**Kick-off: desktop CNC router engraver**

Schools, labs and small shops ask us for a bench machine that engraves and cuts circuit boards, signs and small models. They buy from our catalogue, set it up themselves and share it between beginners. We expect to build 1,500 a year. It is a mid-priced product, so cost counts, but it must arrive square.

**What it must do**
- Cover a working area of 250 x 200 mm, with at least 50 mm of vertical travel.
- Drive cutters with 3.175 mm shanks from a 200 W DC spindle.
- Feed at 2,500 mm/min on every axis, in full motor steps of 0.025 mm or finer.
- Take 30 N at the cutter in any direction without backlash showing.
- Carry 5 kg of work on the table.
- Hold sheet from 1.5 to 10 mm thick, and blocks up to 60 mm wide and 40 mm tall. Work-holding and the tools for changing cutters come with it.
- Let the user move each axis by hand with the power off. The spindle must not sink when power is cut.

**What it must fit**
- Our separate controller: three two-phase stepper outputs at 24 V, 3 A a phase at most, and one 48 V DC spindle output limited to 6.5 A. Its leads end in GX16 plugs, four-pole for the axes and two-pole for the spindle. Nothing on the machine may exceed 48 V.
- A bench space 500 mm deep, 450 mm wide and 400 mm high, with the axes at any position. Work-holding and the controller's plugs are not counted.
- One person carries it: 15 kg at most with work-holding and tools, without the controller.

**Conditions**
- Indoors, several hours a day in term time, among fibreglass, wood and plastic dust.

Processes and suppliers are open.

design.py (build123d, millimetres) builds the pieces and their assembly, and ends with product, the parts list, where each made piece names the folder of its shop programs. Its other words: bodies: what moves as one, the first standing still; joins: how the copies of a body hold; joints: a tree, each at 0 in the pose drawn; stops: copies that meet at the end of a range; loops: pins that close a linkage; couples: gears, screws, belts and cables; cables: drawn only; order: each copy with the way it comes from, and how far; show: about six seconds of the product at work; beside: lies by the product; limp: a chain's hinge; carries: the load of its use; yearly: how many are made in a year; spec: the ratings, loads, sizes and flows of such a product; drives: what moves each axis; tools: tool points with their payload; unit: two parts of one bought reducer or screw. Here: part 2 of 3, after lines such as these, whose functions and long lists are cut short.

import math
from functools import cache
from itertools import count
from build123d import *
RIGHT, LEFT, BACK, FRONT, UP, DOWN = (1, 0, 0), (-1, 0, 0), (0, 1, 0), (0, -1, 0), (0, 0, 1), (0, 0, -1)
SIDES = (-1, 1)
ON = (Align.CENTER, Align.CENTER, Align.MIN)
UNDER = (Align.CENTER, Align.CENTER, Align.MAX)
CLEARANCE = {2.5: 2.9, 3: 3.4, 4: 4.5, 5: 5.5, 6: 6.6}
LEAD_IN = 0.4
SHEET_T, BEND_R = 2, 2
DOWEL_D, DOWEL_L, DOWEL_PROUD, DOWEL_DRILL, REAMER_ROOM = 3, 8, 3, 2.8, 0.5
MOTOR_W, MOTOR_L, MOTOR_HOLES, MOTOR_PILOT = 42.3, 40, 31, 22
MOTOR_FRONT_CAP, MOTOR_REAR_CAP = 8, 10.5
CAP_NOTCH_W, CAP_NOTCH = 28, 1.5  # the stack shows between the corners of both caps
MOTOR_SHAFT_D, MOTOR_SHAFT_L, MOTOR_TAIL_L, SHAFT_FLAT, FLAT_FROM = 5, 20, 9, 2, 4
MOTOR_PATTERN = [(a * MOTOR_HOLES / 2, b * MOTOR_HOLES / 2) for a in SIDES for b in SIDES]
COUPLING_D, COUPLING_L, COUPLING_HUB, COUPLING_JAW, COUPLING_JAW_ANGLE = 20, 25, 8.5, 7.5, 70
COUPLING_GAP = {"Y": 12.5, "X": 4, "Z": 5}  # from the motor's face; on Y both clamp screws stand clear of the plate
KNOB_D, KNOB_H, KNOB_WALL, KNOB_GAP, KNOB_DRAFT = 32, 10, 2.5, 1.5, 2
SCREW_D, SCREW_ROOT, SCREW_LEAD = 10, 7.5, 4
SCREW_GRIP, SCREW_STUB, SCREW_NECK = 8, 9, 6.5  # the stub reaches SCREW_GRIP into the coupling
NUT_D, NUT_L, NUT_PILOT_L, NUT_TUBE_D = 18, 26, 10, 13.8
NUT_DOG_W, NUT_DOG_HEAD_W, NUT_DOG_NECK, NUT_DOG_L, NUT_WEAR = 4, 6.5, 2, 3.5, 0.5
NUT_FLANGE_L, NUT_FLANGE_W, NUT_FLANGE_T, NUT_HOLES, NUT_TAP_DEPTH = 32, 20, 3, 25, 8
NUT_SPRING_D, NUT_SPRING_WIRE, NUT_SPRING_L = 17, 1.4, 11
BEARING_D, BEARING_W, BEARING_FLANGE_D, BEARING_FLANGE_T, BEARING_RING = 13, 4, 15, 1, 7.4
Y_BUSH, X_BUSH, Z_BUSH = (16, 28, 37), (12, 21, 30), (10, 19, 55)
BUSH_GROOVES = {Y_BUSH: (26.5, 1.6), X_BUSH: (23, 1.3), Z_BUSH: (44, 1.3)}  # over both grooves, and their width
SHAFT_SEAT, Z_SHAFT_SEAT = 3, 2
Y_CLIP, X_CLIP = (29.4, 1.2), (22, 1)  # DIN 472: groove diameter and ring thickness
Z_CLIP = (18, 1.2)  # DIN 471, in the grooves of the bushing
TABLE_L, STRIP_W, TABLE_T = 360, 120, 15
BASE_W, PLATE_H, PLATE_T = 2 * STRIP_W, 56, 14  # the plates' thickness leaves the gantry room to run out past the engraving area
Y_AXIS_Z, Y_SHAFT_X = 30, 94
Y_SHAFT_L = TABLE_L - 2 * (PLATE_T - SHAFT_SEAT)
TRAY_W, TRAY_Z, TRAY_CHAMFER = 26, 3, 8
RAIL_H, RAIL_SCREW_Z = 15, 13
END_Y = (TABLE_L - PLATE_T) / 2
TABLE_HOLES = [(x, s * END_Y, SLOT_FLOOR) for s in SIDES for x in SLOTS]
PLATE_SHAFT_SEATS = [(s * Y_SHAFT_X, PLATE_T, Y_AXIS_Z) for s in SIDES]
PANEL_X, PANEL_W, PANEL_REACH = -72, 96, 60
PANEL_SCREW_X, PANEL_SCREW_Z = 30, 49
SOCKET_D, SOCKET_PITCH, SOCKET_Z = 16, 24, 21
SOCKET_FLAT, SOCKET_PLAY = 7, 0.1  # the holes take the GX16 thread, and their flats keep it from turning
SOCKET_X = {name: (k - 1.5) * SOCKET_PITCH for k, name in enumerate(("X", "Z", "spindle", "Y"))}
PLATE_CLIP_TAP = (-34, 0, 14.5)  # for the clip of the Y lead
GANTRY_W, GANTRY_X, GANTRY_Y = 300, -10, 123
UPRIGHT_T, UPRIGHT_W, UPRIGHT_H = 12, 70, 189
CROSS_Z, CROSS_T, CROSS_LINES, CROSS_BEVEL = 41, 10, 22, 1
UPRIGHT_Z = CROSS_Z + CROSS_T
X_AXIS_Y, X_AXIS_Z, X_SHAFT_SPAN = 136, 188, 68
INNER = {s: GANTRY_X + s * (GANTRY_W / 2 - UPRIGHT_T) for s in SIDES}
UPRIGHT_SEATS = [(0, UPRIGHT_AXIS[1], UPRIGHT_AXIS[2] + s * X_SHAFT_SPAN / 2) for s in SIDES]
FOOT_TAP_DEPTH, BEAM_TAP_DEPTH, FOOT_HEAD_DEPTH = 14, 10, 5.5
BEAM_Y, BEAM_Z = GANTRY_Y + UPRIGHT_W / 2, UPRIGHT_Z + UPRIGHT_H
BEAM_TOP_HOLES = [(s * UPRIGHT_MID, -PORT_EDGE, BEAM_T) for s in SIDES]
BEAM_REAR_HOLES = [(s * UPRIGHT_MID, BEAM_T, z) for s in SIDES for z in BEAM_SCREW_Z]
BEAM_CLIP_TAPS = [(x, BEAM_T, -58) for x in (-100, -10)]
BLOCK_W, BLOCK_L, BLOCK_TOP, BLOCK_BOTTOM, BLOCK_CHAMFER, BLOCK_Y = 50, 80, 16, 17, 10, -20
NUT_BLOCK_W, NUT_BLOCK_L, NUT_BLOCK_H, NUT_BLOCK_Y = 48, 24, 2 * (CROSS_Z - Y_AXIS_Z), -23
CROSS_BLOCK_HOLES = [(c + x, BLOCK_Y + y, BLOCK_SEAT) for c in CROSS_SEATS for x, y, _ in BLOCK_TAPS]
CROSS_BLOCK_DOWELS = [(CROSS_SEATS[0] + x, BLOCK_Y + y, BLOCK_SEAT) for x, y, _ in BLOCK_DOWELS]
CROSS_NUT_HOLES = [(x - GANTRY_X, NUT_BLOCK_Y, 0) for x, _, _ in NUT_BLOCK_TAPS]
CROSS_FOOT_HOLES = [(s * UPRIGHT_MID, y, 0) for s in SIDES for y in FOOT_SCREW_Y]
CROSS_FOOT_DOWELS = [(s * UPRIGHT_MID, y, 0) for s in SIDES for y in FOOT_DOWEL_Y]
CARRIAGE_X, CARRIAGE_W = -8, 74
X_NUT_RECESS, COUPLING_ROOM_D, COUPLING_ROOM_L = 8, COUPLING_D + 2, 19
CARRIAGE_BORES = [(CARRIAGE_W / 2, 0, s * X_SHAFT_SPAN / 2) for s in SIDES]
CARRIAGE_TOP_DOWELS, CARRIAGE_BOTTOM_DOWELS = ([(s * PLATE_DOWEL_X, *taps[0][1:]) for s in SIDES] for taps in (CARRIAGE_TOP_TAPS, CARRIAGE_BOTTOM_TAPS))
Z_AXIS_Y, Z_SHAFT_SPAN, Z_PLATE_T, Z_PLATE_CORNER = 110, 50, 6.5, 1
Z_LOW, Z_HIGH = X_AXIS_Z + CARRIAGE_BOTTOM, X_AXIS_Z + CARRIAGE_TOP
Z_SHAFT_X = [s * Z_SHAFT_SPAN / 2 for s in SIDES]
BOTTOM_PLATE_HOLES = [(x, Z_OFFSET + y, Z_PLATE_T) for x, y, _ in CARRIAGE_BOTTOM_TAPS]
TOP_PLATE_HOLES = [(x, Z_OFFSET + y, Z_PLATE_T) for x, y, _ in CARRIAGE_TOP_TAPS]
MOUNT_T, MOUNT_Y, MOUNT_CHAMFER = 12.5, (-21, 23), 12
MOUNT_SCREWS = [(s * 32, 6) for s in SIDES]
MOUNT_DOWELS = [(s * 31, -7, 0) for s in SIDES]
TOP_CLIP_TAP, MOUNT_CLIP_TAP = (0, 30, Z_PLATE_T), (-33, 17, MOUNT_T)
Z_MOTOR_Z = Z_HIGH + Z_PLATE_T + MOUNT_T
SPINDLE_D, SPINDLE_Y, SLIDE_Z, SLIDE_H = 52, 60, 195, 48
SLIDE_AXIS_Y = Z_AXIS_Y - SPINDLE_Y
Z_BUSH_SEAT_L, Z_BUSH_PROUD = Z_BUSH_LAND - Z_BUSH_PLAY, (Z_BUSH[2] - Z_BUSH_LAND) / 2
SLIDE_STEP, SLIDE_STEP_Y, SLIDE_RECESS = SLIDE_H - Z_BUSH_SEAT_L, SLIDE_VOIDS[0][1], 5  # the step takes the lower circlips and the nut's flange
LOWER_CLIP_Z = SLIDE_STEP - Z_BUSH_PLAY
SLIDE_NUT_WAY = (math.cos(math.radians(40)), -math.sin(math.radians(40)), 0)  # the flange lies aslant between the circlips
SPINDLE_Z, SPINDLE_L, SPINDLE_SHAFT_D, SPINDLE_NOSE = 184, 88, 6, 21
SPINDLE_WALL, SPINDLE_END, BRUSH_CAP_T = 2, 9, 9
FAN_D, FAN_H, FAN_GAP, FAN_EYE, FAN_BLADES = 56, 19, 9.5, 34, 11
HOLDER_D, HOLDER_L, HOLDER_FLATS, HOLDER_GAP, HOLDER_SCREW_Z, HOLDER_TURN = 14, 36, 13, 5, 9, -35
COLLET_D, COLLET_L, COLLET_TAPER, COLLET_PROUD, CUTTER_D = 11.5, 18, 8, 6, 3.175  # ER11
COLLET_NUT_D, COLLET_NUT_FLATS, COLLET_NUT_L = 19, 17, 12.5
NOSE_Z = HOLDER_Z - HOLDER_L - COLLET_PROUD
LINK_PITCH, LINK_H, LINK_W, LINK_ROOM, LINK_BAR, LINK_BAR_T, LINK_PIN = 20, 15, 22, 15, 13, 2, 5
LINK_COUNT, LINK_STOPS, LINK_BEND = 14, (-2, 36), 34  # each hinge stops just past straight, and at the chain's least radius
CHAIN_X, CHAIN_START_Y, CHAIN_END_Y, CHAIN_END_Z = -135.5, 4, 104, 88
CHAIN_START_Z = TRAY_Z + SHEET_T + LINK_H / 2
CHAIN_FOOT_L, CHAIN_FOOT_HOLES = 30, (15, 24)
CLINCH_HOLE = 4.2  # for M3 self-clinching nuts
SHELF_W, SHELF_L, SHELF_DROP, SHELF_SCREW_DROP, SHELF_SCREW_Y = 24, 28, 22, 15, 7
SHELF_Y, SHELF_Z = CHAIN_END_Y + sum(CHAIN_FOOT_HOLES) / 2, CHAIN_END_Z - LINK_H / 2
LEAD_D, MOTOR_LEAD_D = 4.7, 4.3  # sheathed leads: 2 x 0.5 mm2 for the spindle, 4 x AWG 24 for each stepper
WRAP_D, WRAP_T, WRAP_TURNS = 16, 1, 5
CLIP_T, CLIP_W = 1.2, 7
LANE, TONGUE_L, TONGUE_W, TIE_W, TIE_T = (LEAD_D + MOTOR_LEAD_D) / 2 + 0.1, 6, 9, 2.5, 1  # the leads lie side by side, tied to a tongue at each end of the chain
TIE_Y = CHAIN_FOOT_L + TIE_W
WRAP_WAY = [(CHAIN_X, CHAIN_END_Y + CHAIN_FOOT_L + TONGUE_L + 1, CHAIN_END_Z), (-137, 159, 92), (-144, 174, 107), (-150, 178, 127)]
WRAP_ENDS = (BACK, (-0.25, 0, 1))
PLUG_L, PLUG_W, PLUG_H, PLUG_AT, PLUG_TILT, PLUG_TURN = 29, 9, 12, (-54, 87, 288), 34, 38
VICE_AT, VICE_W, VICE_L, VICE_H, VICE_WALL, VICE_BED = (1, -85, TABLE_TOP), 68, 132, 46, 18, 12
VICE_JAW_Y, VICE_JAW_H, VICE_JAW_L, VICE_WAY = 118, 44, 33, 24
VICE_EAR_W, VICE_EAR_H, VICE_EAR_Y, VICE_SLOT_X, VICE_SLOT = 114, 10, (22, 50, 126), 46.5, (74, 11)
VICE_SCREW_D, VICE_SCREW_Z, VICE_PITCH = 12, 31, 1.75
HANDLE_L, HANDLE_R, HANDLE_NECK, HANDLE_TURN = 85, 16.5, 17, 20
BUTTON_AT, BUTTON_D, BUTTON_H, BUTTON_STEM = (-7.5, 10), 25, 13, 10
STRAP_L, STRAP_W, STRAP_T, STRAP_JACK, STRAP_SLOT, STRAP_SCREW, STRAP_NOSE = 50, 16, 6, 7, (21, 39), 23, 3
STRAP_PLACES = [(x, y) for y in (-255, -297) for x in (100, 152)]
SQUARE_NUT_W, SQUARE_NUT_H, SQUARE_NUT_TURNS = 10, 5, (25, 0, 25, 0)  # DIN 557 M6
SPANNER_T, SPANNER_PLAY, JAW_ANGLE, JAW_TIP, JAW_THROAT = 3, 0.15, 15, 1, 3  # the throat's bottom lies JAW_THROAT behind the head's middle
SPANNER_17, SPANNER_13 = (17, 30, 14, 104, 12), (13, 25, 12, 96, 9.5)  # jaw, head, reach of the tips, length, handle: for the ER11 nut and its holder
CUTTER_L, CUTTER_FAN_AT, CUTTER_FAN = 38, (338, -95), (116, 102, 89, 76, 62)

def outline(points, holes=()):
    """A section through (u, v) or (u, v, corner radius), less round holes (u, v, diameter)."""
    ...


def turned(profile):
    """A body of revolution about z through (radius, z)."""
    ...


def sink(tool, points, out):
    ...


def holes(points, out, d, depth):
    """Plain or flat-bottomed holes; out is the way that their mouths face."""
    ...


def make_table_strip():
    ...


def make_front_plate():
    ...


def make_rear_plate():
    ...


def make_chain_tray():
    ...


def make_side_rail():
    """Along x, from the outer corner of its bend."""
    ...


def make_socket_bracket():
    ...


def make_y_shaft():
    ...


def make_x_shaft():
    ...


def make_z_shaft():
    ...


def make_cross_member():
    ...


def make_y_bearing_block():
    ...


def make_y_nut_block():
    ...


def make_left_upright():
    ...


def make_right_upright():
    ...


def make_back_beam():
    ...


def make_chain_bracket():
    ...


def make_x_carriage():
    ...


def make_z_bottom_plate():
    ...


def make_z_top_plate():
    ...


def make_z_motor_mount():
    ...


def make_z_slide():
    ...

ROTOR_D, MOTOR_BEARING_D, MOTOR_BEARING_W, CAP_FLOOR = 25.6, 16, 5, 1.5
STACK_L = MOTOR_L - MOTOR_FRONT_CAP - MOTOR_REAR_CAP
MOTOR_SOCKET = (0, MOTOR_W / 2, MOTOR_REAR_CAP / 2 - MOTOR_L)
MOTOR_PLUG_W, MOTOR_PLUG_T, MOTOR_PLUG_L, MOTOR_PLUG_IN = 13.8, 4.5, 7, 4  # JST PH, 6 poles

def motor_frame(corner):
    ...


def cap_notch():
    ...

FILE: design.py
@cache
def make_motor_stator():
    with BuildPart() as stator:
        with BuildSketch(Plane.XY.offset(-MOTOR_FRONT_CAP)):
            add(motor_frame(6))
            Circle(18, mode=Mode.SUBTRACT)
            with PolarLocations(16, 8):  # eight wound poles
                Rectangle(6, 8)
            Circle(ROTOR_D / 2 + 0.3, mode=Mode.SUBTRACT)
        extrude(amount=-STACK_L)
        extrude(Plane.XY.offset(-MOTOR_FRONT_CAP - STACK_L / 2) * cap_notch(), STACK_L / 2 + CAP_NOTCH, both=True)
    return stator.part


@cache
def make_motor_plug():
    """From its tip toward +y; a rib on one side keys it in the socket."""
    with BuildPart() as plug:
        Box(MOTOR_PLUG_W, MOTOR_PLUG_L, MOTOR_PLUG_T, align=(Align.CENTER, Align.MIN, Align.CENTER))
        Box(MOTOR_PLUG_W / 2, MOTOR_PLUG_L, MOTOR_PLUG_T / 2 + 1, align=(Align.CENTER, Align.MIN, Align.MIN))
    return plug.part


@cache
def make_motor_rear_cap():
    with BuildPart() as cap:
        extrude(Plane.XY.offset(-MOTOR_L) * motor_frame(4), MOTOR_REAR_CAP)
        extrude(Plane.XY.offset(MOTOR_REAR_CAP - MOTOR_L) * cap_notch(), -CAP_NOTCH, mode=Mode.SUBTRACT)
        with Locations(MOTOR_SOCKET):
            Box(MOTOR_PLUG_W + 2, MOTOR_PLUG_IN, MOTOR_PLUG_T + 2, align=(Align.CENTER, Align.MIN, Align.CENTER))
            add(make_motor_plug(), mode=Mode.SUBTRACT)
        inside = (0, 0, MOTOR_REAR_CAP - MOTOR_L)
        holes([inside], UP, 36, MOTOR_REAR_CAP - MOTOR_BEARING_W - CAP_FLOOR)
        holes([inside], UP, MOTOR_BEARING_D, MOTOR_REAR_CAP - CAP_FLOOR)
        holes([inside], UP, MOTOR_SHAFT_D + 3, MOTOR_REAR_CAP)
        for x, y in MOTOR_PATTERN:  # sunk heads of the tie screws
            sink(turned([(0, -0.4), (2, -0.6), (2.6, -1.6), (3, -1.6), (3, 0), (0, 0)]), [(x, y, -MOTOR_L)], DOWN)
    return cap.part


@cache
def make_motor_rotor():
    with BuildPart() as rotor:
        with Locations((0, 0, MOTOR_SHAFT_L)):
            Cylinder(MOTOR_SHAFT_D / 2, MOTOR_SHAFT_L + MOTOR_L + MOTOR_TAIL_L, align=UNDER)
        with Locations((0, 0, -MOTOR_FRONT_CAP - STACK_L / 2)):  # two toothed cups on a magnet
            Cylinder(ROTOR_D / 2 - 2, 3)
            with Locations((0, 0, -STACK_L / 4 - 0.5), (0, 0, STACK_L / 4 + 0.5)):
                Cylinder(ROTOR_D / 2, STACK_L / 2 - 1)
        with Locations((0, 0, -MOTOR_BEARING_W), (0, 0, CAP_FLOOR - MOTOR_L)):  # bearings 625
            Cylinder(MOTOR_BEARING_D / 2 - 0.02, MOTOR_BEARING_W, align=ON)
        with Locations((SHAFT_FLAT, 0, FLAT_FROM), (-SHAFT_FLAT - 1, 0, -MOTOR_L - MOTOR_SHAFT_L)):
            Box(1, MOTOR_SHAFT_D, MOTOR_SHAFT_L - 0.5, align=(Align.MIN, Align.CENTER, Align.MIN), mode=Mode.SUBTRACT)
    return rotor.part


def trapezoid_thread(turns):
    """Tr10x4 (P2): both grooves are cut in one lead of the bar, and its flanks are repeated."""
    crest, root, pitch = SCREW_D / 2, SCREW_ROOT / 2, SCREW_LEAD / 2
    floor, mouth = 0.3, 0.3 + (crest + 0.2 - root) * math.tan(math.radians(15))
    section = outline([(root, -floor), (crest + 0.2, -mouth), (crest + 0.2, mouth), (root, floor)])
    groove = sweep(Plane.XZ * section, Helix(SCREW_LEAD, SCREW_LEAD, crest), is_frenet=True)
    lead = Cylinder(crest, SCREW_LEAD, rotation=(0, 0, 45), align=ON) - [Pos(0, 0, k * pitch) * groove for k in range(-3, 3)]
    ends, flanks = lead.faces().filter_by(GeomType.PLANE).sort_by(Axis.Z), lead.faces().filter_by(GeomType.PLANE, reverse=True)
    return Solid(Shell([ends[0], Pos(0, 0, (turns - 1) * SCREW_LEAD) * ends[-1], *(Pos(0, 0, k * SCREW_LEAD) * f for k in range(turns) for f in flanks)]))


# From the motor's face to the plate that carries the bearings; that plate's thickness; the tip beyond the bearings.
# The end nut clamps both inner rings and the spacer between them against the screw's shoulder, so that none of its pull passes through the balls.
# Spacers come in steps of 0.02; each is chosen to suit its plate as gauged, for no end play
SCREW_SPANS = {"Y": (TABLE_L - PLATE_T, PLATE_T, 7.5), "X": (GANTRY_W - UPRIGHT_T, UPRIGHT_T, 7.5), "Z": (Z_MOTOR_Z - Z_LOW, Z_PLATE_T, 2.8)}
SPACER_D, SPACER_BORE, BEARING_SUNK = 7, 5.05, BEARING_W - BEARING_FLANGE_T


def spacer_length(axis):
    return SCREW_SPANS[axis][1] - 2 * BEARING_SUNK


def screw_start(axis):
    return COUPLING_GAP[axis] + COUPLING_L - SCREW_GRIP


def screw_tip(axis):
    return sum(SCREW_SPANS[axis]) + BEARING_FLANGE_T


@cache
def make_lead_screw(axis):
    """Bought with its ends machined; z runs from the motor's face."""
    shoulder, stub = SCREW_SPANS[axis][0] - BEARING_FLANGE_T, screw_start(axis)
    start = stub + SCREW_STUB
    turns = int((shoulder - start - 1) / SCREW_LEAD)
    journal, tip, threaded = MOTOR_SHAFT_D / 2, screw_tip(axis), trapezoid_thread(turns)
    with BuildPart() as screw:
        add(turned([(0, stub), (journal - LEAD_IN, stub), (journal, stub + LEAD_IN), (journal, start), (SCREW_NECK / 2, start),
                    (SCREW_NECK / 2, shoulder), (journal, shoulder), (journal, tip - LEAD_IN), (journal - LEAD_IN, tip), (0, tip)]))
        with Locations((SHAFT_FLAT, 0, stub)):
            Box(1, MOTOR_SHAFT_D, SCREW_GRIP, align=(Align.MIN, Align.CENTER, Align.MIN), mode=Mode.SUBTRACT)
        with Locations((0, 0, start + 0.5)):
            add(threaded)
    return screw.part


def sleeve(bore, outer, low, high):
    return turned([(bore / 2, low), (outer / 2, low), (outer / 2, high), (bore / 2, high)])


NUT_BORE, NUT_COLLAR_Z = SCREW_D + 0.2, -NUT_PILOT_L - NUT_SPRING_L
NUT_END_Z = NUT_COLLAR_Z + NUT_DOG_L


def nut_dogs(side_play=0, end_play=0):
    """The T-shaped section of the take-up nut's dogs, or with play that of their slots."""
    neck, head = NUT_DOG_W / 2 + side_play, NUT_DOG_HEAD_W / 2 + side_play
    low, high = NUT_END_Z + NUT_DOG_NECK - end_play, NUT_END_Z + NUT_DOG_L + end_play
    side = [(neck, NUT_COLLAR_Z), (neck, low), (head, low), (head, high)]
    return Plane.YZ * outline(side + [(-y, z) for y, z in reversed(side)])


@cache
def make_drive_nut():
    """The flange bears on z = 0; the body points to -z, and its end is slotted for the dogs of the take-up nut."""
    pilot, ear = NUT_D / 2 - 0.03, (NUT_FLANGE_L - NUT_HOLES) / 2
    lean = math.asin((NUT_FLANGE_W / 2 - ear) / (NUT_HOLES / 2))
    corners = [(NUT_FLANGE_W / 2 / math.sin(lean), 0, ear), (0, NUT_FLANGE_W / 2 / math.cos(lean), NUT_FLANGE_W / 2)]
    with BuildPart() as nut:
        extrude(outline(corners + [(-x, -y, r) for x, y, r in corners]), NUT_FLANGE_T, dir=UP)
        add(turned([(0, 0), (pilot, 0), (pilot, LEAD_IN - NUT_PILOT_L), (pilot - LEAD_IN, -NUT_PILOT_L), (NUT_TUBE_D / 2, -NUT_PILOT_L), (NUT_TUBE_D / 2, NUT_END_Z), (0, NUT_END_Z)]))
        extrude(nut_dogs(0.03, NUT_WEAR), NUT_D, both=True, mode=Mode.SUBTRACT)
        holes([(0, 0, NUT_FLANGE_T)], UP, NUT_BORE, NUT_L + NUT_FLANGE_T)
        holes([(s * NUT_HOLES / 2, 0, NUT_FLANGE_T) for s in SIDES], UP, CLEARANCE[3], NUT_FLANGE_T)
    return nut.part


@cache
def make_take_up_nut():
    """It slides on two dogs, and the spring holds it against the thread's other flank."""
    with BuildPart() as nut:
        extrude(nut_dogs(), NUT_D, both=True)
        add(sleeve(NUT_BORE, NUT_TUBE_D, NUT_COLLAR_Z, 0), mode=Mode.INTERSECT)
        add(sleeve(NUT_BORE, NUT_TUBE_D, NUT_COLLAR_Z, NUT_END_Z - NUT_WEAR))
        add(sleeve(NUT_BORE, NUT_SPRING_D, -NUT_L, NUT_COLLAR_Z))
    return nut.part


@cache
def make_nut_spring():
    return sleeve(NUT_SPRING_D - 2 * NUT_SPRING_WIRE, NUT_SPRING_D, NUT_COLLAR_Z, -NUT_PILOT_L)


@cache
def make_bearing_spacer(axis):
    return sleeve(SPACER_BORE, SPACER_D, 0, spacer_length(axis))


@cache
def make_bearing_outer():
    """F695ZZ; the flange bears on z = 0."""
    bore, inside = BEARING_RING / 2 + 0.3, BEARING_FLANGE_T - BEARING_W
    return turned([(bore, inside + 0.3), (5.3, inside + 0.3), (5.3, inside), (BEARING_D / 2, inside), (BEARING_D / 2, 0), (BEARING_FLANGE_D / 2, 0),
                   (BEARING_FLANGE_D / 2, BEARING_FLANGE_T), (5.3, BEARING_FLANGE_T), (5.3, BEARING_FLANGE_T - 0.3), (bore, BEARING_FLANGE_T - 0.3),
                   (bore, -0.4), (BEARING_RING / 2 - 0.4, -0.4), (BEARING_RING / 2 - 0.4, -1.6), (bore, -1.6)])


@cache
def make_bearing_inner():
    rim, inside = BEARING_RING / 2, BEARING_FLANGE_T - BEARING_W
    return turned([(MOTOR_SHAFT_D / 2, inside), (rim, inside), (rim, -1.62), (rim - 0.42, -1.62), (rim - 0.42, -0.38), (rim, -0.38), (rim, BEARING_FLANGE_T), (MOTOR_SHAFT_D / 2, BEARING_FLANGE_T)])


@cache
def make_bushing(bush):
    bore, outer, length = bush[0] / 2 + 0.02, bush[1] / 2, bush[2]
    near = (length - BUSH_GROOVES[bush][0]) / 2
    far = near + BUSH_GROOVES[bush][1]
    end = [(bore, 0.5), (outer - 1.5, 0.5), (outer - 1.5, 0), (outer - LEAD_IN, 0), (outer, LEAD_IN), (outer, near), (outer - 0.5, near), (outer - 0.5, far), (outer, far)]
    return turned(end + [(r, length - z) for r, z in reversed(end)])


@cache
def make_circlip(clip):
    with BuildPart() as ring:
        with BuildSketch():
            Circle(clip[0] / 2)
            with Locations((0.4, 0)):
                Circle(clip[0] / 2 - 2.2, mode=Mode.SUBTRACT)
            with Locations((clip[0] / 2, 0)):
                Rectangle(8, 5, mode=Mode.SUBTRACT)
        extrude(amount=clip[1])
    return ring.part


@cache
def make_z_circlip():
    """An outside ring, open toward +x, with an eye in each lug."""
    radius = Z_CLIP[0] / 2
    with BuildPart() as ring:
        with BuildSketch():
            with Locations((-0.5, 0)):
                Circle(radius + 2)
            with PolarLocations(radius + 1.9, 2, -16, 64):
                Circle(2)
                Circle(1, mode=Mode.SUBTRACT)
            Circle(radius, mode=Mode.SUBTRACT)
            Rectangle(Z_CLIP[0], 2.5, align=(Align.MIN, Align.CENTER), mode=Mode.SUBTRACT)
        extrude(amount=Z_CLIP[1])
    return ring.part


# ---------------------------------------------------------------- spindle (bought)

SPINDLE_BEARING_D, SPINDLE_BEARING_W, MAGNET_T, MAGNET_L, CORE_Z = 19, 6, 6, 46, 15
CASE_BORE = SPINDLE_D / 2 - SPINDLE_WALL
CAP_Z = SPINDLE_L - 1 - BRUSH_CAP_T
LEAD_OUTLET = (-17, -11, SPINDLE_L + 2.5)


@cache
def make_spindle_case():
    outer, seat, floor = SPINDLE_D / 2, SPINDLE_BEARING_D / 2, SPINDLE_END - SPINDLE_BEARING_W
    return turned([(4.5, 0), (outer, 0, 2), (outer, SPINDLE_L, 1.5), (CASE_BORE, SPINDLE_L), (CASE_BORE, SPINDLE_END), (seat, SPINDLE_END), (seat, floor), (4.5, floor)])


@cache
def make_spindle_magnet():
    with BuildPart() as magnet:
        revolve(Plane.XZ * outline([(CASE_BORE - MAGNET_T, CORE_Z), (CASE_BORE, CORE_Z), (CASE_BORE, CORE_Z + MAGNET_L), (CASE_BORE - MAGNET_T, CORE_Z + MAGNET_L)]), Axis.Z, 140)
    return magnet.part


@cache
def make_spindle_brush_cap():
    seat, top = SPINDLE_BEARING_D / 2, CAP_Z + BRUSH_CAP_T
    with BuildPart() as cap:
        add(turned([(seat, CAP_Z), (CASE_BORE, CAP_Z), (CASE_BORE, top), (13, top), (12, top + 3), (4.5, top + 3), (4.5, CAP_Z + SPINDLE_BEARING_W), (seat, CAP_Z + SPINDLE_BEARING_W)]))
        with Locations((0, 0, CAP_Z)), PolarLocations(14.6, 2):  # brush holders
            Box(13, 7, 9, align=UNDER)
        with Locations((0, 0, top)), PolarLocations(20, 2, -25):  # heads of the tie screws
            Cylinder(2.7, 1.8, align=ON)
        with Locations((*LEAD_OUTLET[:2], top)):
            Box(5, 7, 6, align=(Align.MIN, Align.CENTER, Align.MIN))
    return cap.part


@cache
def make_spindle_armature():
    core = CASE_BORE - MAGNET_T - 0.5
    with BuildPart() as armature:
        with BuildSketch(Plane.XY.offset(CORE_Z)):
            Circle(core)
            with PolarLocations(core, 12):
                Rectangle(4, 1.8, mode=Mode.SUBTRACT)
        extrude(amount=MAGNET_L)
        with Locations((0, 0, CORE_Z + MAGNET_L / 2)):  # end windings
            Cylinder(core - 3, MAGNET_L + 10)
        with Locations((0, 0, CAP_Z - 1)):  # commutator
            Cylinder(8, 10, align=UNDER)
        with Locations((0, 0, SPINDLE_END - SPINDLE_BEARING_W), (0, 0, CAP_Z)):  # bearings 626
            Cylinder(SPINDLE_BEARING_D / 2 - 0.02, SPINDLE_BEARING_W, align=ON)
        with Locations((0, 0, -SPINDLE_NOSE)):
            Cylinder(SPINDLE_SHAFT_D / 2, SPINDLE_NOSE + SPINDLE_L + FAN_GAP + FAN_H - 3, align=ON)
            with Locations((0, -SPINDLE_SHAFT_D / 2 + 0.5, 0)):
                Box(SPINDLE_SHAFT_D, 1, SPINDLE_NOSE - HOLDER_GAP, align=(Align.CENTER, Align.MAX, Align.MIN), mode=Mode.SUBTRACT)
    return armature.part


@cache
def make_spindle_fan():
    outer = FAN_D / 2
    with BuildPart() as fan:
        add(turned([(outer - 1.5, 0), (outer, 0), (outer, FAN_H, 1), (FAN_EYE / 2, FAN_H), (FAN_EYE / 2, FAN_H - 1.5), (outer - 1.5, FAN_H - 1.5)]))
        with Locations((0, 0, 1)), PolarLocations(outer / 2 + 2, FAN_BLADES):
            Box(outer - 6, 1.2, FAN_H - 2.4, align=ON)
        add(turned([(SPINDLE_SHAFT_D / 2, -5), (7, -5), (7, FAN_H - 3), (SPINDLE_SHAFT_D / 2, FAN_H - 3)]))
    return fan.part


TAPER = math.tan(math.radians(COLLET_TAPER))
COLLET_CONE = COLLET_L - COLLET_PROUD
HOLDER_THREAD = 10


@cache
def make_collet_holder():
    """From its upper end downward."""
    outer, mouth, shaft = HOLDER_D / 2, COLLET_D / 2 - 0.25, SPINDLE_NOSE - HOLDER_GAP
    with BuildPart() as holder:
        add(turned([(SPINDLE_SHAFT_D / 2, 0), (outer - 0.5, 0), (outer, -0.5), (outer, -HOLDER_L), (mouth, -HOLDER_L), (mouth - 14 * TAPER, 14 - HOLDER_L),
                    (2, 14 - HOLDER_L), (2, -shaft), (SPINDLE_SHAFT_D / 2, -shaft)]))
        with Locations((0, 0, HOLDER_THREAD + 1 - HOLDER_L)), PolarLocations(HOLDER_FLATS / 2 + 1, 2):
            Box(2, HOLDER_D, 8, align=ON, mode=Mode.SUBTRACT)
        holes([(0, -outer, -HOLDER_SCREW_Z)], FRONT, 4, outer)
    return holder.part


@cache
def make_collet():
    """From the nut's face upward."""
    bore, mouth = CUTTER_D / 2, COLLET_D / 2 - 0.25
    with BuildPart() as collet:
        add(turned([(bore, 0), (4, 0), (5.4, 2.4), (4.7, 2.4), (4.7, 4.2), (mouth + 1.8 * TAPER, 4.2), (mouth - COLLET_CONE * TAPER, COLLET_L), (bore, COLLET_L)]))
        for turn in (0, 60, 120):
            Box(COLLET_D + 1, 0.3, COLLET_L - 3, rotation=(0, 0, turn), align=ON, mode=Mode.SUBTRACT)
    return collet.part


@cache
def make_collet_nut():
    outer = COLLET_NUT_D / 2
    with BuildPart() as nut:
        add(turned([(4, 0), (outer - 1.5, 0), (outer, 1.5), (outer, COLLET_NUT_L - 0.6), (outer - 0.6, COLLET_NUT_L), (HOLDER_D / 2, COLLET_NUT_L), (HOLDER_D / 2, 2.4), (5.4, 2.4)]))
        with PolarLocations(COLLET_NUT_FLATS / 2 + 1, 6):
            Box(2, COLLET_NUT_D, 7, align=ON, mode=Mode.SUBTRACT)
    return nut.part


# ---------------------------------------------------------------- drag chain and wiring (bought)

def chain_body(length, pin, eye):
    """Two cheeks along +y, with pins at y = 0 and eyes at y = length where they are asked for."""
    radius, room, half = LINK_H / 2, LINK_ROOM / 2, LINK_W / 2
    step, stop = (room + half) / 2, 3
    with BuildPart() as body:
        with BuildSketch(Plane.YZ.offset(room)):
            with Locations((length / 2 + (pin - eye) * stop / 2, 0)):
                Rectangle(length - (pin + eye) * stop, LINK_H)
            with Locations(*[(y, 0) for y, there in ((0, pin), (length, eye)) if there]):
                Circle(radius + 0.2, mode=Mode.SUBTRACT)
        extrude(amount=half - room)
        if pin:
            with BuildSketch(Plane.YZ.offset(room)):
                Circle(radius)
                Rectangle(LINK_PITCH / 2, LINK_H, align=(Align.MIN, Align.CENTER))
            extrude(amount=step - room - 0.1)
            with BuildSketch(Plane.YZ.offset(room)):
                Circle(LINK_PIN / 2 - 0.1)
            extrude(amount=half - room)
        if eye:
            with BuildSketch(Plane.YZ.offset(step + 0.1)), Locations((length, 0)):
                Circle(radius)
                Rectangle(LINK_PITCH / 2, LINK_H, align=(Align.MAX, Align.CENTER))
                Circle(LINK_PIN / 2, mode=Mode.SUBTRACT)
            extrude(amount=half - step - 0.1)
        mirror(about=Plane.YZ)
    return body.part


@cache
def make_chain_link():
    with BuildPart() as link:
        add(chain_body(LINK_PITCH, True, True))
        with Locations(*[(0, LINK_PITCH / 2, s * (LINK_H - LINK_BAR_T) / 2) for s in SIDES]):
            Box(LINK_ROOM, LINK_BAR, LINK_BAR_T)
    return link.part


@cache
def make_chain_end(fixed):
    """The fixed end has the eyes, the moving end the pins; both run from the hinge toward +y, and stand on a foot."""
    with BuildPart() as end:
        with Locations(Pos(0, CHAIN_FOOT_L, 0) * Rot(0, 0, 180) if fixed else Pos(0, 0, 0)):
            add(chain_body(CHAIN_FOOT_L, not fixed, fixed))
        with Locations((0, CHAIN_FOOT_L, -LINK_H / 2)):
            Box(LINK_ROOM, CHAIN_FOOT_L - LINK_H / 2, LINK_BAR_T, align=(Align.CENTER, Align.MAX, Align.MIN))
        with Locations((0, CHAIN_FOOT_L - LINK_BAR_T, -LEAD_D / 2)):
            Box(TONGUE_W, LINK_BAR_T, (LINK_H - LEAD_D) / 2, align=(Align.CENTER, Align.MIN, Align.MAX))
            Box(TONGUE_W, LINK_BAR_T + TONGUE_L, LINK_BAR_T + TIE_T, align=(Align.CENTER, Align.MIN, Align.MAX))
        with Locations((0, TIE_Y, -LEAD_D / 2 - LINK_BAR_T)):  # notch for the cable tie
            Box(TONGUE_W, TIE_W, TIE_T, align=UNDER, mode=Mode.SUBTRACT)
        holes([(0, y, -LINK_H / 2) for y in CHAIN_FOOT_HOLES], DOWN, CLEARANCE[3], LINK_BAR_T)
    return end.part


def wrap_way():
    return Spline(*[Vector(p) - Vector(WRAP_WAY[0]) for p in WRAP_WAY], tangents=WRAP_ENDS)


@cache
def make_cable_wrap():
    """A strip wound round the bundle, with a narrow gap between its turns."""
    way, steps = wrap_way(), 12
    half = 0.45 / (WRAP_TURNS + 1)

    def on_wrap(along, angle, radius):
        across = Plane(way @ along, x_dir=(way % along).cross(Vector(RIGHT)), z_dir=way % along)
        return across.from_local_coords(Vector(radius, 0).rotate(Axis.Z, angle))

    with BuildPart() as wrap:
        for k in range(WRAP_TURNS * steps + 1):
            along, angle = (0.5 + k / steps) / (WRAP_TURNS + 1), 360 * k / steps
            first, last = (on_wrap(along + s * half, angle, (WRAP_D - WRAP_T) / 2) for s in SIDES)
            with BuildSketch(Plane((first + last) / 2, x_dir=last - first, z_dir=(last - first).cross(first - way @ along))):
                Rectangle((last - first).length, WRAP_T)
        loft()
    return wrap.part


@cache
def make_cable_clip(size):
    """The tab lies on z = 0 about its screw; the loop runs along x."""
    bore, reach = size
    with BuildPart() as clip:
        with BuildSketch(Plane.YZ):
            with Locations((reach, bore / 2 + CLIP_T)):
                Circle(bore / 2 + CLIP_T)
            with Locations((-CLIP_W / 2, 0)):
                Rectangle(reach + CLIP_W / 2, 2 * CLIP_T, align=Align.MIN)
            with Locations((reach, bore / 2 + CLIP_T)):
                Circle(bore / 2, mode=Mode.SUBTRACT)
        extrude(amount=CLIP_W / 2, both=True)
        holes([(0, 0, 0)], DOWN, CLEARANCE[3], 2 * CLIP_T)
    return clip.part


@cache
def make_cable_tie():
    """Round the leads and the tongue under them."""
    wide, high = 2 * LANE + LEAD_D, LEAD_D + LINK_BAR_T
    with BuildPart() as tie:
        with BuildSketch(Plane.XZ), Locations((0, -LINK_BAR_T / 2)):
            RectangleRounded(wide + 2 * TIE_T, high + 2 * TIE_T, 1.5 + TIE_T)
            RectangleRounded(wide, high, 1.5, mode=Mode.SUBTRACT)
        extrude(amount=TIE_W / 2, both=True)
        with Locations((0, 0, LEAD_D / 2)):
            Box(4.5, 4.5, 3.5, align=ON)
    return tie.part


@cache
def make_spindle_plug():
    with BuildPart() as plug:
        Box(PLUG_L, PLUG_W - 1.5, PLUG_H - 2.5)
        with Locations((PLUG_L / 4, 0, 0)):
            Box(PLUG_L / 2, PLUG_W, PLUG_H)
        chamfer(plug.edges().filter_by(Axis.X), 0.8)
        with Locations((PLUG_L / 4 - 1, 0, 0)):  # latch and finger grip
            Box(7, 4, PLUG_H + 4)
    return plug.part


SOCKET_NOSE, SOCKET_SHELL, SOCKET_BACK = 11, 21, 27


@cache
def make_socket(poles):
    """GX16 with a closed back shell over its solder cups, and a saddle that clamps the lead's sheath; the shoulder bears on z = 0."""
    with BuildPart() as socket:
        add(turned([(0, -SOCKET_BACK), (5, -SOCKET_BACK), (5, -SOCKET_SHELL), (6.5, -SOCKET_SHELL), (8.5, -14), (8.5, -2), (9.5, -2), (9.5, 0),
                    (SOCKET_D / 2, 0), (SOCKET_D / 2, SOCKET_NOSE), (6.3, SOCKET_NOSE), (6.3, 2), (0, 2)]))
        with Locations((SOCKET_FLAT, 0, 0)):
            Box(2, SOCKET_D, SOCKET_NOSE, align=(Align.MIN, Align.CENTER, Align.MIN), mode=Mode.SUBTRACT)
        with Locations((0, 0, 2)), PolarLocations(3, poles, 45):
            Cylinder(1, 7, align=ON)
        with Locations((0, 0, -SOCKET_BACK)):
            Box(4, 17, 5, align=ON)
        with Locations(*[(0.5, s * 6.5, 2.5 - SOCKET_BACK) for s in SIDES]):  # the saddle's screws
            Cylinder(1.8, 6, rotation=(0, 90, 0))
        holes([(0, 0, -SOCKET_BACK)], DOWN, LEAD_D, SOCKET_BACK - SOCKET_SHELL)
    return socket.part


@cache
def make_socket_nut():
    with BuildPart() as nut:
        with BuildSketch():
            RegularPolygon(9.5, 6, major_radius=False, rotation=30)
            Circle(SOCKET_D / 2, mode=Mode.SUBTRACT)
        extrude(amount=3)
    return nut.part


# ---------------------------------------------------------------- vice (bought), clamps and tools

@cache
def make_vice_body():
    root, knee, back = VICE_EAR_Y
    ear = [(VICE_W / 2, root), (VICE_EAR_W / 2, knee, 10), (VICE_EAR_W / 2, back, 12)]
    side = [(0, 0), (VICE_L, 0), (VICE_L, VICE_JAW_H, 1), (VICE_JAW_Y + 5, VICE_JAW_H), (VICE_JAW_Y + 5, VICE_JAW_H - 2), (VICE_JAW_Y, VICE_JAW_H - 2),
            (VICE_JAW_Y, VICE_BED), (VICE_WALL, VICE_BED), (VICE_WALL, VICE_H, 1.5), (0, VICE_H, 1.5)]
    with BuildPart() as body:
        with BuildSketch():
            add(outline(ear + [(-p[0], *p[1:]) for p in reversed(ear)]))
            with Locations(*[(s * VICE_SLOT_X, back - 8 - VICE_SLOT[0] / 2) for s in SIDES]):
                SlotOverall(*VICE_SLOT, rotation=90, mode=Mode.SUBTRACT)
        extrude(amount=VICE_EAR_H)
        extrude(Plane.YZ * outline(side), VICE_W / 2, both=True)
        with Locations((0, VICE_WALL, 0)):  # the way for the jaw's foot
            Box(VICE_WAY, VICE_JAW_Y - VICE_WALL, VICE_BED, align=(Align.CENTER, Align.MIN, Align.MIN), mode=Mode.SUBTRACT)
            Box(VICE_WAY + 14, VICE_JAW_Y - VICE_WALL, VICE_BED / 2, align=(Align.CENTER, Align.MIN, Align.MIN), mode=Mode.SUBTRACT)
        holes([(0, 0, VICE_SCREW_Z)], FRONT, VICE_SCREW_D, VICE_WALL)
        holes([(*BUTTON_AT, VICE_H)], UP, BUTTON_STEM, 6)
    return body.part


VICE_TIP = 8  # from the jaw's face to the screw's tip
VICE_SCREW_L = VICE_JAW_Y - VICE_TIP + 25


@cache
def make_vice_jaw():
    """From its gripping face toward -y."""
    cheek = [(0, VICE_BED), (0, VICE_JAW_H), (-15, VICE_JAW_H, 3), (-27, VICE_BED + 8, 3), (-VICE_JAW_L, VICE_BED + 6, 1), (-VICE_JAW_L, VICE_BED)]
    recess = [(-13, VICE_JAW_H), (-13, VICE_JAW_H - 3), (-17, VICE_JAW_H - 3, 1.5), (-17, VICE_BED + 10), (-23, VICE_BED + 10, 1.5), (-23, VICE_BED + 6), (-VICE_JAW_L, VICE_BED + 6), (-VICE_JAW_L, VICE_JAW_H)]
    with BuildPart() as jaw:
        extrude(Plane.YZ * outline(cheek), VICE_W / 2 - 0.5, both=True)
        extrude(Plane.YZ * outline(recess), 22, both=True, mode=Mode.SUBTRACT)
        with Locations((0, 0, 2)):  # foot and keeper plate
            Box(VICE_WAY - 0.2, VICE_JAW_L, VICE_BED - 2, align=(Align.CENTER, Align.MAX, Align.MIN))
            Box(VICE_WAY + 12, VICE_JAW_L, VICE_BED / 2 - 2.1, align=(Align.CENTER, Align.MAX, Align.MIN))
        sink(turned([(0, 0), (3.1, 0), (3.1, -5), (4.6, -5), (4.6, -9), (0, -9)]), [(0, -17, VICE_SCREW_Z)], FRONT)
    return jaw.part


@cache
def make_vice_screw():
    """From its tip, which is captive in the jaw, toward +z."""
    return turned([(0, 0), (4.5, 0), (4.5, 3.9), (3, 3.9), (3, 9.1), (VICE_SCREW_D / 2 - 1, 9.1), (VICE_SCREW_D / 2, 10.1), (VICE_SCREW_D / 2, VICE_SCREW_L), (0, VICE_SCREW_L)])


def three_lobes(radius, z):
    with BuildSketch(Plane.XY.offset(z)) as lobes:
        RegularPolygon(radius + 6, 3)
        fillet(lobes.vertices(), 6)
    return lobes.sketch


@cache
def make_vice_handle():
    with BuildPart() as handle:
        extrude(three_lobes(HANDLE_R, 0), HANDLE_L, dir=UP)
        add(turned([(0, 0), (HANDLE_NECK / 2, 0), (HANDLE_NECK / 2, 5), (HANDLE_R + 1, 24), (HANDLE_R + 1, HANDLE_L), (0, HANDLE_L)]), mode=Mode.INTERSECT)
        extrude(three_lobes(HANDLE_R - 5, 30), HANDLE_L, dir=UP, mode=Mode.SUBTRACT)
        holes([(0, 0, 0)], DOWN, VICE_SCREW_D, 23)
    return handle.part


@cache
def make_vice_button():
    return turned([(0, -6), (BUTTON_STEM / 2, -6), (BUTTON_STEM / 2, BUTTON_H - 5), (BUTTON_D / 2, BUTTON_H - 5, 1), (BUTTON_D / 2, BUTTON_H, 2), (0, BUTTON_H)])

@cache
def make_strap_clamp():
    with BuildPart() as strap:
        Box(STRAP_L, STRAP_W, STRAP_T, align=(Align.MIN, Align.CENTER, Align.MAX))
        chamfer(strap.edges().filter_by(Axis.Y).group_by(Axis.X)[-1].sort_by(Axis.Z)[-1], STRAP_NOSE)
        holes([(STRAP_JACK, 0, 0)], UP, 6, STRAP_T)
        with BuildSketch(), Locations((sum(STRAP_SLOT) / 2, 0)):
            SlotCenterToCenter(STRAP_SLOT[1] - STRAP_SLOT[0], CLEARANCE[6])
        extrude(amount=-STRAP_T, mode=Mode.SUBTRACT)
    return strap.part


def spanner(jaw, head, reach, length, handle, round_throat):
    """The jaw opens toward -x, turned by JAW_ANGLE; its flat faces reach well past the corners of a nut that lies in the throat."""
    gap, radius = jaw + SPANNER_PLAY, head / 2
    root, tip = JAW_THROAT - gap / 2 * math.tan(math.radians(30)), gap / 2 + 2 * JAW_TIP
    with BuildSketch() as jaws:
        with BuildLine():
            ThreePointArc((0, -radius), (radius, 0), (0, radius))
            for s in SIDES:
                TangentArc((0, s * radius), (JAW_TIP - reach, s * tip), tangent=(-1, 0))
                Polyline((JAW_TIP - reach, s * tip), (-reach - JAW_TIP, s * gap / 2), (root, s * gap / 2))
            throat = (root, -gap / 2), (JAW_THROAT, 0), (root, gap / 2)
            ThreePointArc(*throat) if round_throat else Polyline(*throat)
        make_face()
        fillet(jaws.vertices().group_by(Axis.X)[0], JAW_TIP / 2)
        fillet([v for v in jaws.vertices() if root - 1e-4 < v.X < radius and abs(v.Y) < gap / 2 + 1e-4], SPANNER_T / 2)
    with BuildPart() as blank:
        with BuildSketch() as shape:
            add(jaws.sketch, rotation=JAW_ANGLE)
            with Locations((length / 2 - radius / 2 + JAW_THROAT, 0)):
                SlotOverall(length - radius - 2 * JAW_THROAT, handle)
            fillet([v for v in shape.vertices() if radius / 2 < v.X < radius and abs(abs(v.Y) - handle / 2) < 1e-4], handle)
        extrude(amount=SPANNER_T)
    return blank.part


@cache
def make_spanner_17():
    return spanner(*SPANNER_17, round_throat=True)


@cache
def make_spanner_13():
    return spanner(*SPANNER_13, round_throat=False)


@cache
def make_cutter(kind):
    """Bought, in carbide, with a 3.175 shank along z."""
    radius, flute = CUTTER_D / 2, 14
    with BuildPart() as cutter:
        if kind == "vee":
            add(turned([(0, 0), (radius, 0), (radius, CUTTER_L - flute), (0.1, CUTTER_L), (0, CUTTER_L)]))
            with Locations((0.02, 0, CUTTER_L)):
                Box(radius, CUTTER_D, flute, align=(Align.MIN, Align.CENTER, Align.MAX), mode=Mode.SUBTRACT)
        else:
            length = CUTTER_L + (flute if kind == "drill" else 0)
            Cylinder(radius, length - flute, align=ON)
            with Locations((0, 0, length - flute)):
                add(Solid.extrude_linear_with_rotation(Face(Wire(Edge.make_ellipse(radius - 0.05, radius / 2))), (0, 0, 0), (0, 0, flute), 400))
    return cutter.part


# ---------------------------------------------------------------- screws and nuts

HEADS = {"ISO4762": {2.5: (4.5, 2.5), 3: (5.5, 3), 4: (7, 4), 5: (8.5, 5), 6: (10, 6)}, "DIN7984": {4: (7, 2.8)},
         "ISO7380": {3: (5.7, 1.65), 4: (7.6, 2.2), 5: (9.5, 2.75)}, "ISO10642": {4: (8.96, 2.48)}}
KEYS = {"ISO4762": {2.5: 2, 3: 2.5, 4: 3, 5: 4, 6: 5}, "DIN7984": {4: 2.5}, "ISO7380": {3: 2, 4: 2.5, 5: 3}, "ISO10642": {4: 2.5}, "ISO4026": {3: 1.5, 4: 2}}
NUTS = {"ISO4035 M5": (5, 8, 2.5, 0), "ISO7040 M5": (5, 8, 4.7, 1.5)}


def screw_size(name):
    return map(float, name.split()[1][1:].split("x"))


@cache
def make_screw(name):
    kind, (m, length) = name.split()[0], screw_size(name)
    d, h = HEADS.get(kind, {}).get(m, (m, 0))
    cap = [(m / 2, 0), (d / 2, 0), (d / 2, 0.9 * h), (d / 2 - 0.1 * h, h)]
    head = {"ISO4762": cap, "DIN7984": cap,
            "ISO7380": [(m / 2, 0), (d / 2, 0), (d / 2, 0.15 * h), (0.36 * d, 0.75 * h, 0.3 * d), (0.22 * d, h)],
            "ISO10642": [(m / 2, -h), (d / 2, 0)], "ISO4026": [(m / 2, 0)]}[kind]
    top = head[-1][1]
    with BuildPart() as screw:
        add(turned([(0, -length), (0.38 * m, -length), (m / 2, 0.12 * m - length), *head, (0, top)]))
        with BuildSketch(Plane.XY.offset(top)):
            RegularPolygon(KEYS[kind][m] / 2, 6, major_radius=False)
        extrude(amount=-0.55 * (h or m), mode=Mode.SUBTRACT)
    return screw.part


@cache
def make_nut(name):
    m, flats, h, collar = NUTS[name]
    corner = flats / math.sqrt(3)
    with BuildPart() as nut:
        with BuildSketch():
            RegularPolygon(corner, 6)
        extrude(amount=h)
        add(turned([(0, 0), (flats / 2 - 0.1, 0), (corner + 0.1, 0.5), (corner + 0.1, h - 0.5), (flats / 2 - 0.1, h), (0, h)]), mode=Mode.INTERSECT)
        if collar:
            with Locations((0, 0, h)):
                Cone(flats / 2 - 0.25, flats / 2 - 0.8, collar, align=ON)
        holes([(0, 0, 0)], DOWN, m, h + collar)
    return nut.part


@cache
def make_square_nut():
    """The flat side, which bears on the slot's lips, lies on z = 0."""
    half = SQUARE_NUT_W / 2
    with BuildPart() as nut:
        Box(SQUARE_NUT_W, SQUARE_NUT_W, SQUARE_NUT_H, align=ON)
        add(turned([(0, 0), (half + 2.5, 0), (half + 2.5, SQUARE_NUT_H - 1.4), (half - 0.1, SQUARE_NUT_H), (0, SQUARE_NUT_H)]), mode=Mode.INTERSECT)
        holes([(0, 0, 0)], DOWN, 6, SQUARE_NUT_H)
    return nut.part


@cache
def make_dowel():
    with BuildPart() as dowel:
        Cylinder(DOWEL_D / 2, DOWEL_L, align=ON)
        chamfer(dowel.edges().filter_by(GeomType.CIRCLE), DOWEL_D / 10)
    return dowel.part


@cache
def make_clinch_nut():
    return turned([(1.5, -0.9), (CLINCH_HOLE / 2, -0.9), (CLINCH_HOLE / 2, 0), (3.15, 0), (3.15, 1.5), (1.5, 1.5)])


# ---------------------------------------------------------------- places

def at(point, out=UP, x=None):
    """A place whose z points along out."""
    return Plane(point, x_dir=x, z_dir=out).location


def moved(point, way, distance):
    return tuple(p + w * distance for p, w in zip(point, way))


def chain_pins(headings):
    steps = [(-LINK_PITCH * math.cos(math.radians(a)), LINK_PITCH * math.sin(math.radians(a))) for a in headings]
    return [(CHAIN_X, CHAIN_START_Y + sum(y for y, _ in steps[:k]), CHAIN_START_Z + sum(z for _, z in steps[:k])) for k in range(len(steps) + 1)]


def chain_headings(travel):
    """Each link's angle from the front with the gantry moved by travel: flat on the tray, round the bend, and straight to the gantry."""
    lift, turn = 1.0, 175.0
    for _ in range(200):
        headings = [min(max((k - lift) * LINK_BEND, 0), turn) for k in range(LINK_COUNT)]
        _, y, z = chain_pins(headings)[-1]
        lift, turn = lift + (y - CHAIN_END_Y - travel) / (4 * LINK_PITCH), turn + (z - CHAIN_END_Z) / 4
    return headings


def chain_turns(travel):
    headings = chain_headings(travel)
    return [b - a for a, b in zip([0, *headings], headings)]


CHAIN_HEADINGS, CHAIN_TURNS = chain_headings(0), chain_turns(0)
CHAIN_PINS = chain_pins(CHAIN_HEADINGS)
PLATES = {-1: Pos(0, -TABLE_L / 2, 0), 1: Pos(0, TABLE_L / 2, 0) * Rot(0, 0, 180)}
STRIPS = [Pos(s * STRIP_W / 2, 0, PLATE_H) for s in SIDES]
TRAY = Pos(-BASE_W / 2, 0, TRAY_Z)
PANEL = Pos(PANEL_X, TABLE_L / 2, 0)
CROSS = Pos(GANTRY_X, GANTRY_Y, CROSS_Z)
BLOCKS = [Pos(s * Y_SHAFT_X, GANTRY_Y + BLOCK_Y, Y_AXIS_Z) for s in SIDES]
NUT_BLOCK = Pos(0, GANTRY_Y + NUT_BLOCK_Y, Y_AXIS_Z)
UPRIGHTS = {s: Pos(INNER[s], GANTRY_Y, UPRIGHT_Z) for s in SIDES}
BEAM = Pos(GANTRY_X, BEAM_Y, BEAM_Z)
SHELF = Pos(INNER[-1], SHELF_Y, SHELF_Z)
CARRIAGE = Pos(CARRIAGE_X, X_AXIS_Y, X_AXIS_Z)
BOTTOM_PLATE, TOP_PLATE, MOUNT = (Pos(CARRIAGE_X, Z_AXIS_Y, z) for z in (Z_LOW - Z_PLATE_T, Z_HIGH, Z_HIGH + Z_PLATE_T))
SLIDE, SPINDLE = (Pos(CARRIAGE_X, SPINDLE_Y, z) for z in (SLIDE_Z, SPINDLE_Z))
ARMATURE = SPINDLE * Rot(0, 0, HOLDER_TURN)
HOLDER = ARMATURE * Pos(0, 0, -HOLDER_GAP)
NOSE = Pos(CARRIAGE_X, SPINDLE_Y, NOSE_Z)
VICE = Pos(VICE_AT)
PLUG = Pos(PLUG_AT) * Rot(0, 0, PLUG_TURN) * Rot(0, PLUG_TILT, 0)
CHAIN_ENDS = [Pos(CHAIN_PINS[0]), Pos(CHAIN_X, CHAIN_END_Y, CHAIN_END_Z)]
BEAM_CLIPS = [BEAM * at(p, BACK, RIGHT) for p in BEAM_CLIP_TAPS]
LEAD_CLIPS = [TOP_PLATE * Pos(TOP_CLIP_TAP), MOUNT * at(MOUNT_CLIP_TAP, UP, FRONT), PLATES[1] * at(PLATE_CLIP_TAP, FRONT, LEFT)]
RAIL_SCREWS = [at((s * (BASE_W / 2 + SHEET_T), e * END_Y, RAIL_SCREW_Z), (s, 0, 0), FRONT) for s in SIDES for e in SIDES]
TRAY_CLIP = RAIL_SCREWS[1]
SOCKETS = {name: PANEL * at((x, PANEL_REACH - SHEET_T, SOCKET_Z), BACK, UP) for name, x in SOCKET_X.items()}

# Each dowel: the mouth of the hole that it is pressed into, facing out
DOWELS = [*(CROSS * at((x, y, CROSS_T), UP) for x, y, _ in CROSS_FOOT_DOWELS), *(CROSS * at(p, DOWN) for p in CROSS_BLOCK_DOWELS),
          *(CARRIAGE * at(p, DOWN) for p in CARRIAGE_BOTTOM_DOWELS), *(CARRIAGE * at(p, UP) for p in CARRIAGE_TOP_DOWELS), *(MOUNT * at(p, DOWN) for p in MOUNT_DOWELS)]
STRAPS = [at((x, y, STRAP_W / 2), BACK, RIGHT) for x, y in STRAP_PLACES]

# Each drive: the middle of the motor's face, the way along the screw, the way its flats face, and the way the motor's socket faces
DRIVES = {"Y": ((0, TABLE_L / 2, Y_AXIS_Z), FRONT, DOWN, RIGHT),
          "X": ((INNER[-1] - UPRIGHT_T, X_AXIS_Y, X_AXIS_Z), RIGHT, FRONT, BACK),
          "Z": ((CARRIAGE_X, Z_AXIS_Y, Z_MOTOR_Z), DOWN, FRONT, BACK)}
ROTORS = {a: at(face, way, flat) for a, (face, way, flat, _) in DRIVES.items()}
MOTORS = {a: at(face, way, Vector(socket).cross(Vector(way))) for a, (face, way, _, socket) in DRIVES.items()}
KNOBS = [p * at((0, 0, -MOTOR_L - KNOB_GAP), DOWN, LEFT) for p in ROTORS.values()]
COUPLINGS = [ROTORS[a] * p for a, gap in COUPLING_GAP.items() for p in (Pos(0, 0, gap), at((0, 0, gap + COUPLING_L), DOWN, RIGHT))]
SPACERS = {a: ROTORS[a] * Pos(0, 0, span + BEARING_SUNK) for a, (span, _, _) in SCREW_SPANS.items()}
BEARINGS = [ROTORS[a] * p for a, (span, plate, _) in SCREW_SPANS.items() for p in (at((0, 0, span), DOWN), Pos(0, 0, span + plate))]
END_NUTS = {a: ROTORS[a] * Pos(0, 0, span + plate + BEARING_FLANGE_T) for a, (span, plate, _) in SCREW_SPANS.items()}
DRIVE_NUTS = {"Y": NUT_BLOCK * at((0, -NUT_BLOCK_L / 2, 0), FRONT, RIGHT),
              "X": CARRIAGE * at((CARRIAGE_W / 2 - X_NUT_RECESS, 0, 0), RIGHT, UP),
              "Z": SLIDE * at((0, SLIDE_AXIS_Y, SLIDE_STEP), DOWN, SLIDE_NUT_WAY)}

# The set screws and the Z end nut go on with threadlocker; the spindle clamp's screws take 0.8 N m, those of couplings and straps 1 N m, and the end nuts 2 N m
SCREWS = {"Table screw": "DIN7984 M4x10", "Y shaft screw": "ISO4762 M5x25", "X shaft screw": "ISO4762 M5x20", "Z shaft foot screw": "ISO7380 M4x12",
          "Z shaft head screw": "ISO10642 M4x12", "Rail screw": "ISO7380 M3x10", "Bracket screw": "ISO7380 M4x8", "Block screw": "ISO7380 M5x16",
          "Nut block screw": "ISO7380 M5x20", "Upright screw": "ISO4762 M5x16", "Beam top screw": "ISO4762 M5x12", "Beam rear screw": "ISO7380 M4x12",
          "Bottom plate screw": "ISO7380 M4x12", "Top plate screw": "ISO4762 M4x16", "Mount screw": "ISO4762 M4x18", "Motor screw": "ISO4762 M3x12",
          "Drive nut screw": "ISO4762 M3x10", "Coupling screw": "ISO4762 M2.5x8", "Clamp screw": "ISO4762 M4x16", "Holder screw": "ISO4026 M4x4",
          "Knob screw": "ISO4026 M3x4", "Chain screw": "ISO7380 M3x6", "Clip screw": "ISO7380 M3x6",
          "Strap jack screw": "ISO4762 M6x20", "Strap screw": "ISO4762 M6x25"}


def screw(name):
    return make_screw(SCREWS[name])


if __name__ == "__main__":
    assembly = Compound(children=[
        PLATES[-1] * make_front_plate(),  # Front plate-1
        PLATES[1] * make_rear_plate(),  # Rear plate-1
        *[p * make_table_strip() for p in STRIPS],  # Table strip
        *[p * Pos(h) * screw("Table screw") for p in STRIPS for h in TABLE_HOLES],  # Table screw
        *[at((s * Y_SHAFT_X, -Y_SHAFT_L / 2, Y_AXIS_Z), BACK) * make_y_shaft() for s in SIDES],  # Y shaft
        *[p * at((x, 0, z), FRONT) * screw("Y shaft screw") for p in PLATES.values() for x, _, z in PLATE_SHAFT_SEATS],  # Y shaft screw
        TRAY * make_chain_tray(),  # Chain tray-1
        at((BASE_W / 2 + SHEET_T, 0, TRAY_Z), RIGHT, BACK) * make_side_rail(),  # Side rail-1
        *[p * Pos(0, 0, 2 * CLIP_T if p is TRAY_CLIP else 0) * screw("Rail screw") for p in RAIL_SCREWS],  # Rail screw
        PANEL * make_socket_bracket(),  # Socket bracket-1
        *[PANEL * at((s * PANEL_SCREW_X, SHEET_T, PANEL_SCREW_Z), BACK) * screw("Bracket screw") for s in SIDES],  # Bracket screw
        SOCKETS["spindle"] * make_socket(2),  # Spindle socket-1
        *[SOCKETS[a] * make_socket(4) for a in "XZY"],  # Motor socket
        *[p * Pos(0, 0, SHEET_T) * Rot(0, 0, 90) * make_socket_nut() for p in SOCKETS.values()],  # Socket nut

        CROSS * make_cross_member(),  # Cross member-1
        *[p * Pos(0, 0, DOWEL_PROUD - DOWEL_L) * make_dowel() for p in DOWELS],  # Dowel
        *[p * make_y_bearing_block() for p in BLOCKS],  # Y bearing block
        *[p * at((0, 0, 0), (0, s, 0)) * make_bushing(Y_BUSH) for p in BLOCKS for s in SIDES],  # Y bushing
        *[p * at((0, s * Y_BUSH[2], 0), (0, s, 0)) * make_circlip(Y_CLIP) for p in BLOCKS for s in SIDES],  # Y circlip
        *[CROSS * Pos(x, y, CROSS_T) * screw("Block screw") for x, y, _ in CROSS_BLOCK_HOLES],  # Block screw
        NUT_BLOCK * make_y_nut_block(),  # Y nut block-1
        *[CROSS * Pos(x, y, CROSS_T) * screw("Nut block screw") for x, y, _ in CROSS_NUT_HOLES],  # Nut block screw
        UPRIGHTS[-1] * make_left_upright(),  # Left upright-1
        UPRIGHTS[1] * make_right_upright(),  # Right upright-1
        *[CROSS * at((x, y, FOOT_HEAD_DEPTH), DOWN) * screw("Upright screw") for x, y, _ in CROSS_FOOT_HOLES],  # Upright screw
        *[at((INNER[-1] - SHAFT_SEAT, X_AXIS_Y, X_AXIS_Z + s * X_SHAFT_SPAN / 2), RIGHT) * make_x_shaft() for s in SIDES],  # X shaft
        *[p * at((s * UPRIGHT_T, y, z), (s, 0, 0)) * screw("X shaft screw") for s, p in UPRIGHTS.items() for _, y, z in UPRIGHT_SEATS],  # X shaft screw
        BEAM * make_back_beam(),  # Back beam-1
        *[BEAM * Pos(h) * screw("Beam top screw") for h in BEAM_TOP_HOLES],  # Beam top screw
        *[BEAM * at(h, BACK) * screw("Beam rear screw") for h in BEAM_REAR_HOLES],  # Beam rear screw
        SHELF * make_chain_bracket(),  # Chain bracket-1
        *[SHELF * at((SHEET_T, s * SHELF_SCREW_Y, -SHELF_SCREW_DROP), RIGHT) * screw("Bracket screw") for s in SIDES],  # Bracket screw

        CARRIAGE * make_x_carriage(),  # X carriage-1
        *[CARRIAGE * at((s * X_BUSH[2], y, z), (-s, 0, 0)) * make_bushing(X_BUSH) for s in SIDES for _, y, z in CARRIAGE_BORES],  # X bushing
        *[CARRIAGE * at((s * X_BUSH[2], y, z), (s, 0, 0)) * make_circlip(X_CLIP) for s in SIDES for _, y, z in CARRIAGE_BORES],  # X circlip
        BOTTOM_PLATE * make_z_bottom_plate(),  # Z bottom plate-1
        *[BOTTOM_PLATE * at((x, y, 0), DOWN) * screw("Bottom plate screw") for x, y, _ in BOTTOM_PLATE_HOLES],  # Bottom plate screw
        *[BOTTOM_PLATE * Pos(x, 0, Z_PLATE_T - Z_SHAFT_SEAT) * make_z_shaft() for x in Z_SHAFT_X],  # Z shaft
        *[BOTTOM_PLATE * at((x, 0, 0), DOWN) * screw("Z shaft foot screw") for x in Z_SHAFT_X],  # Z shaft foot screw
        TOP_PLATE * make_z_top_plate(),  # Z top plate-1
        *[TOP_PLATE * Pos(h) * screw("Top plate screw") for h in TOP_PLATE_HOLES],  # Top plate screw
        *[TOP_PLATE * Pos(x, 0, Z_PLATE_T - 0.12) * screw("Z shaft head screw") for x in Z_SHAFT_X],  # Z shaft head screw
        MOUNT * make_z_motor_mount(),  # Z motor mount-1
        *[MOUNT * Pos(x, y, MOUNT_T) * screw("Mount screw") for x, y in MOUNT_SCREWS],  # Mount screw

        SLIDE * make_z_slide(),  # Z slide-1
        *[SLIDE * Pos(x, SLIDE_AXIS_Y, LOWER_CLIP_Z - Z_BUSH_PROUD) * make_bushing(Z_BUSH) for x in Z_SHAFT_X],  # Z bushing
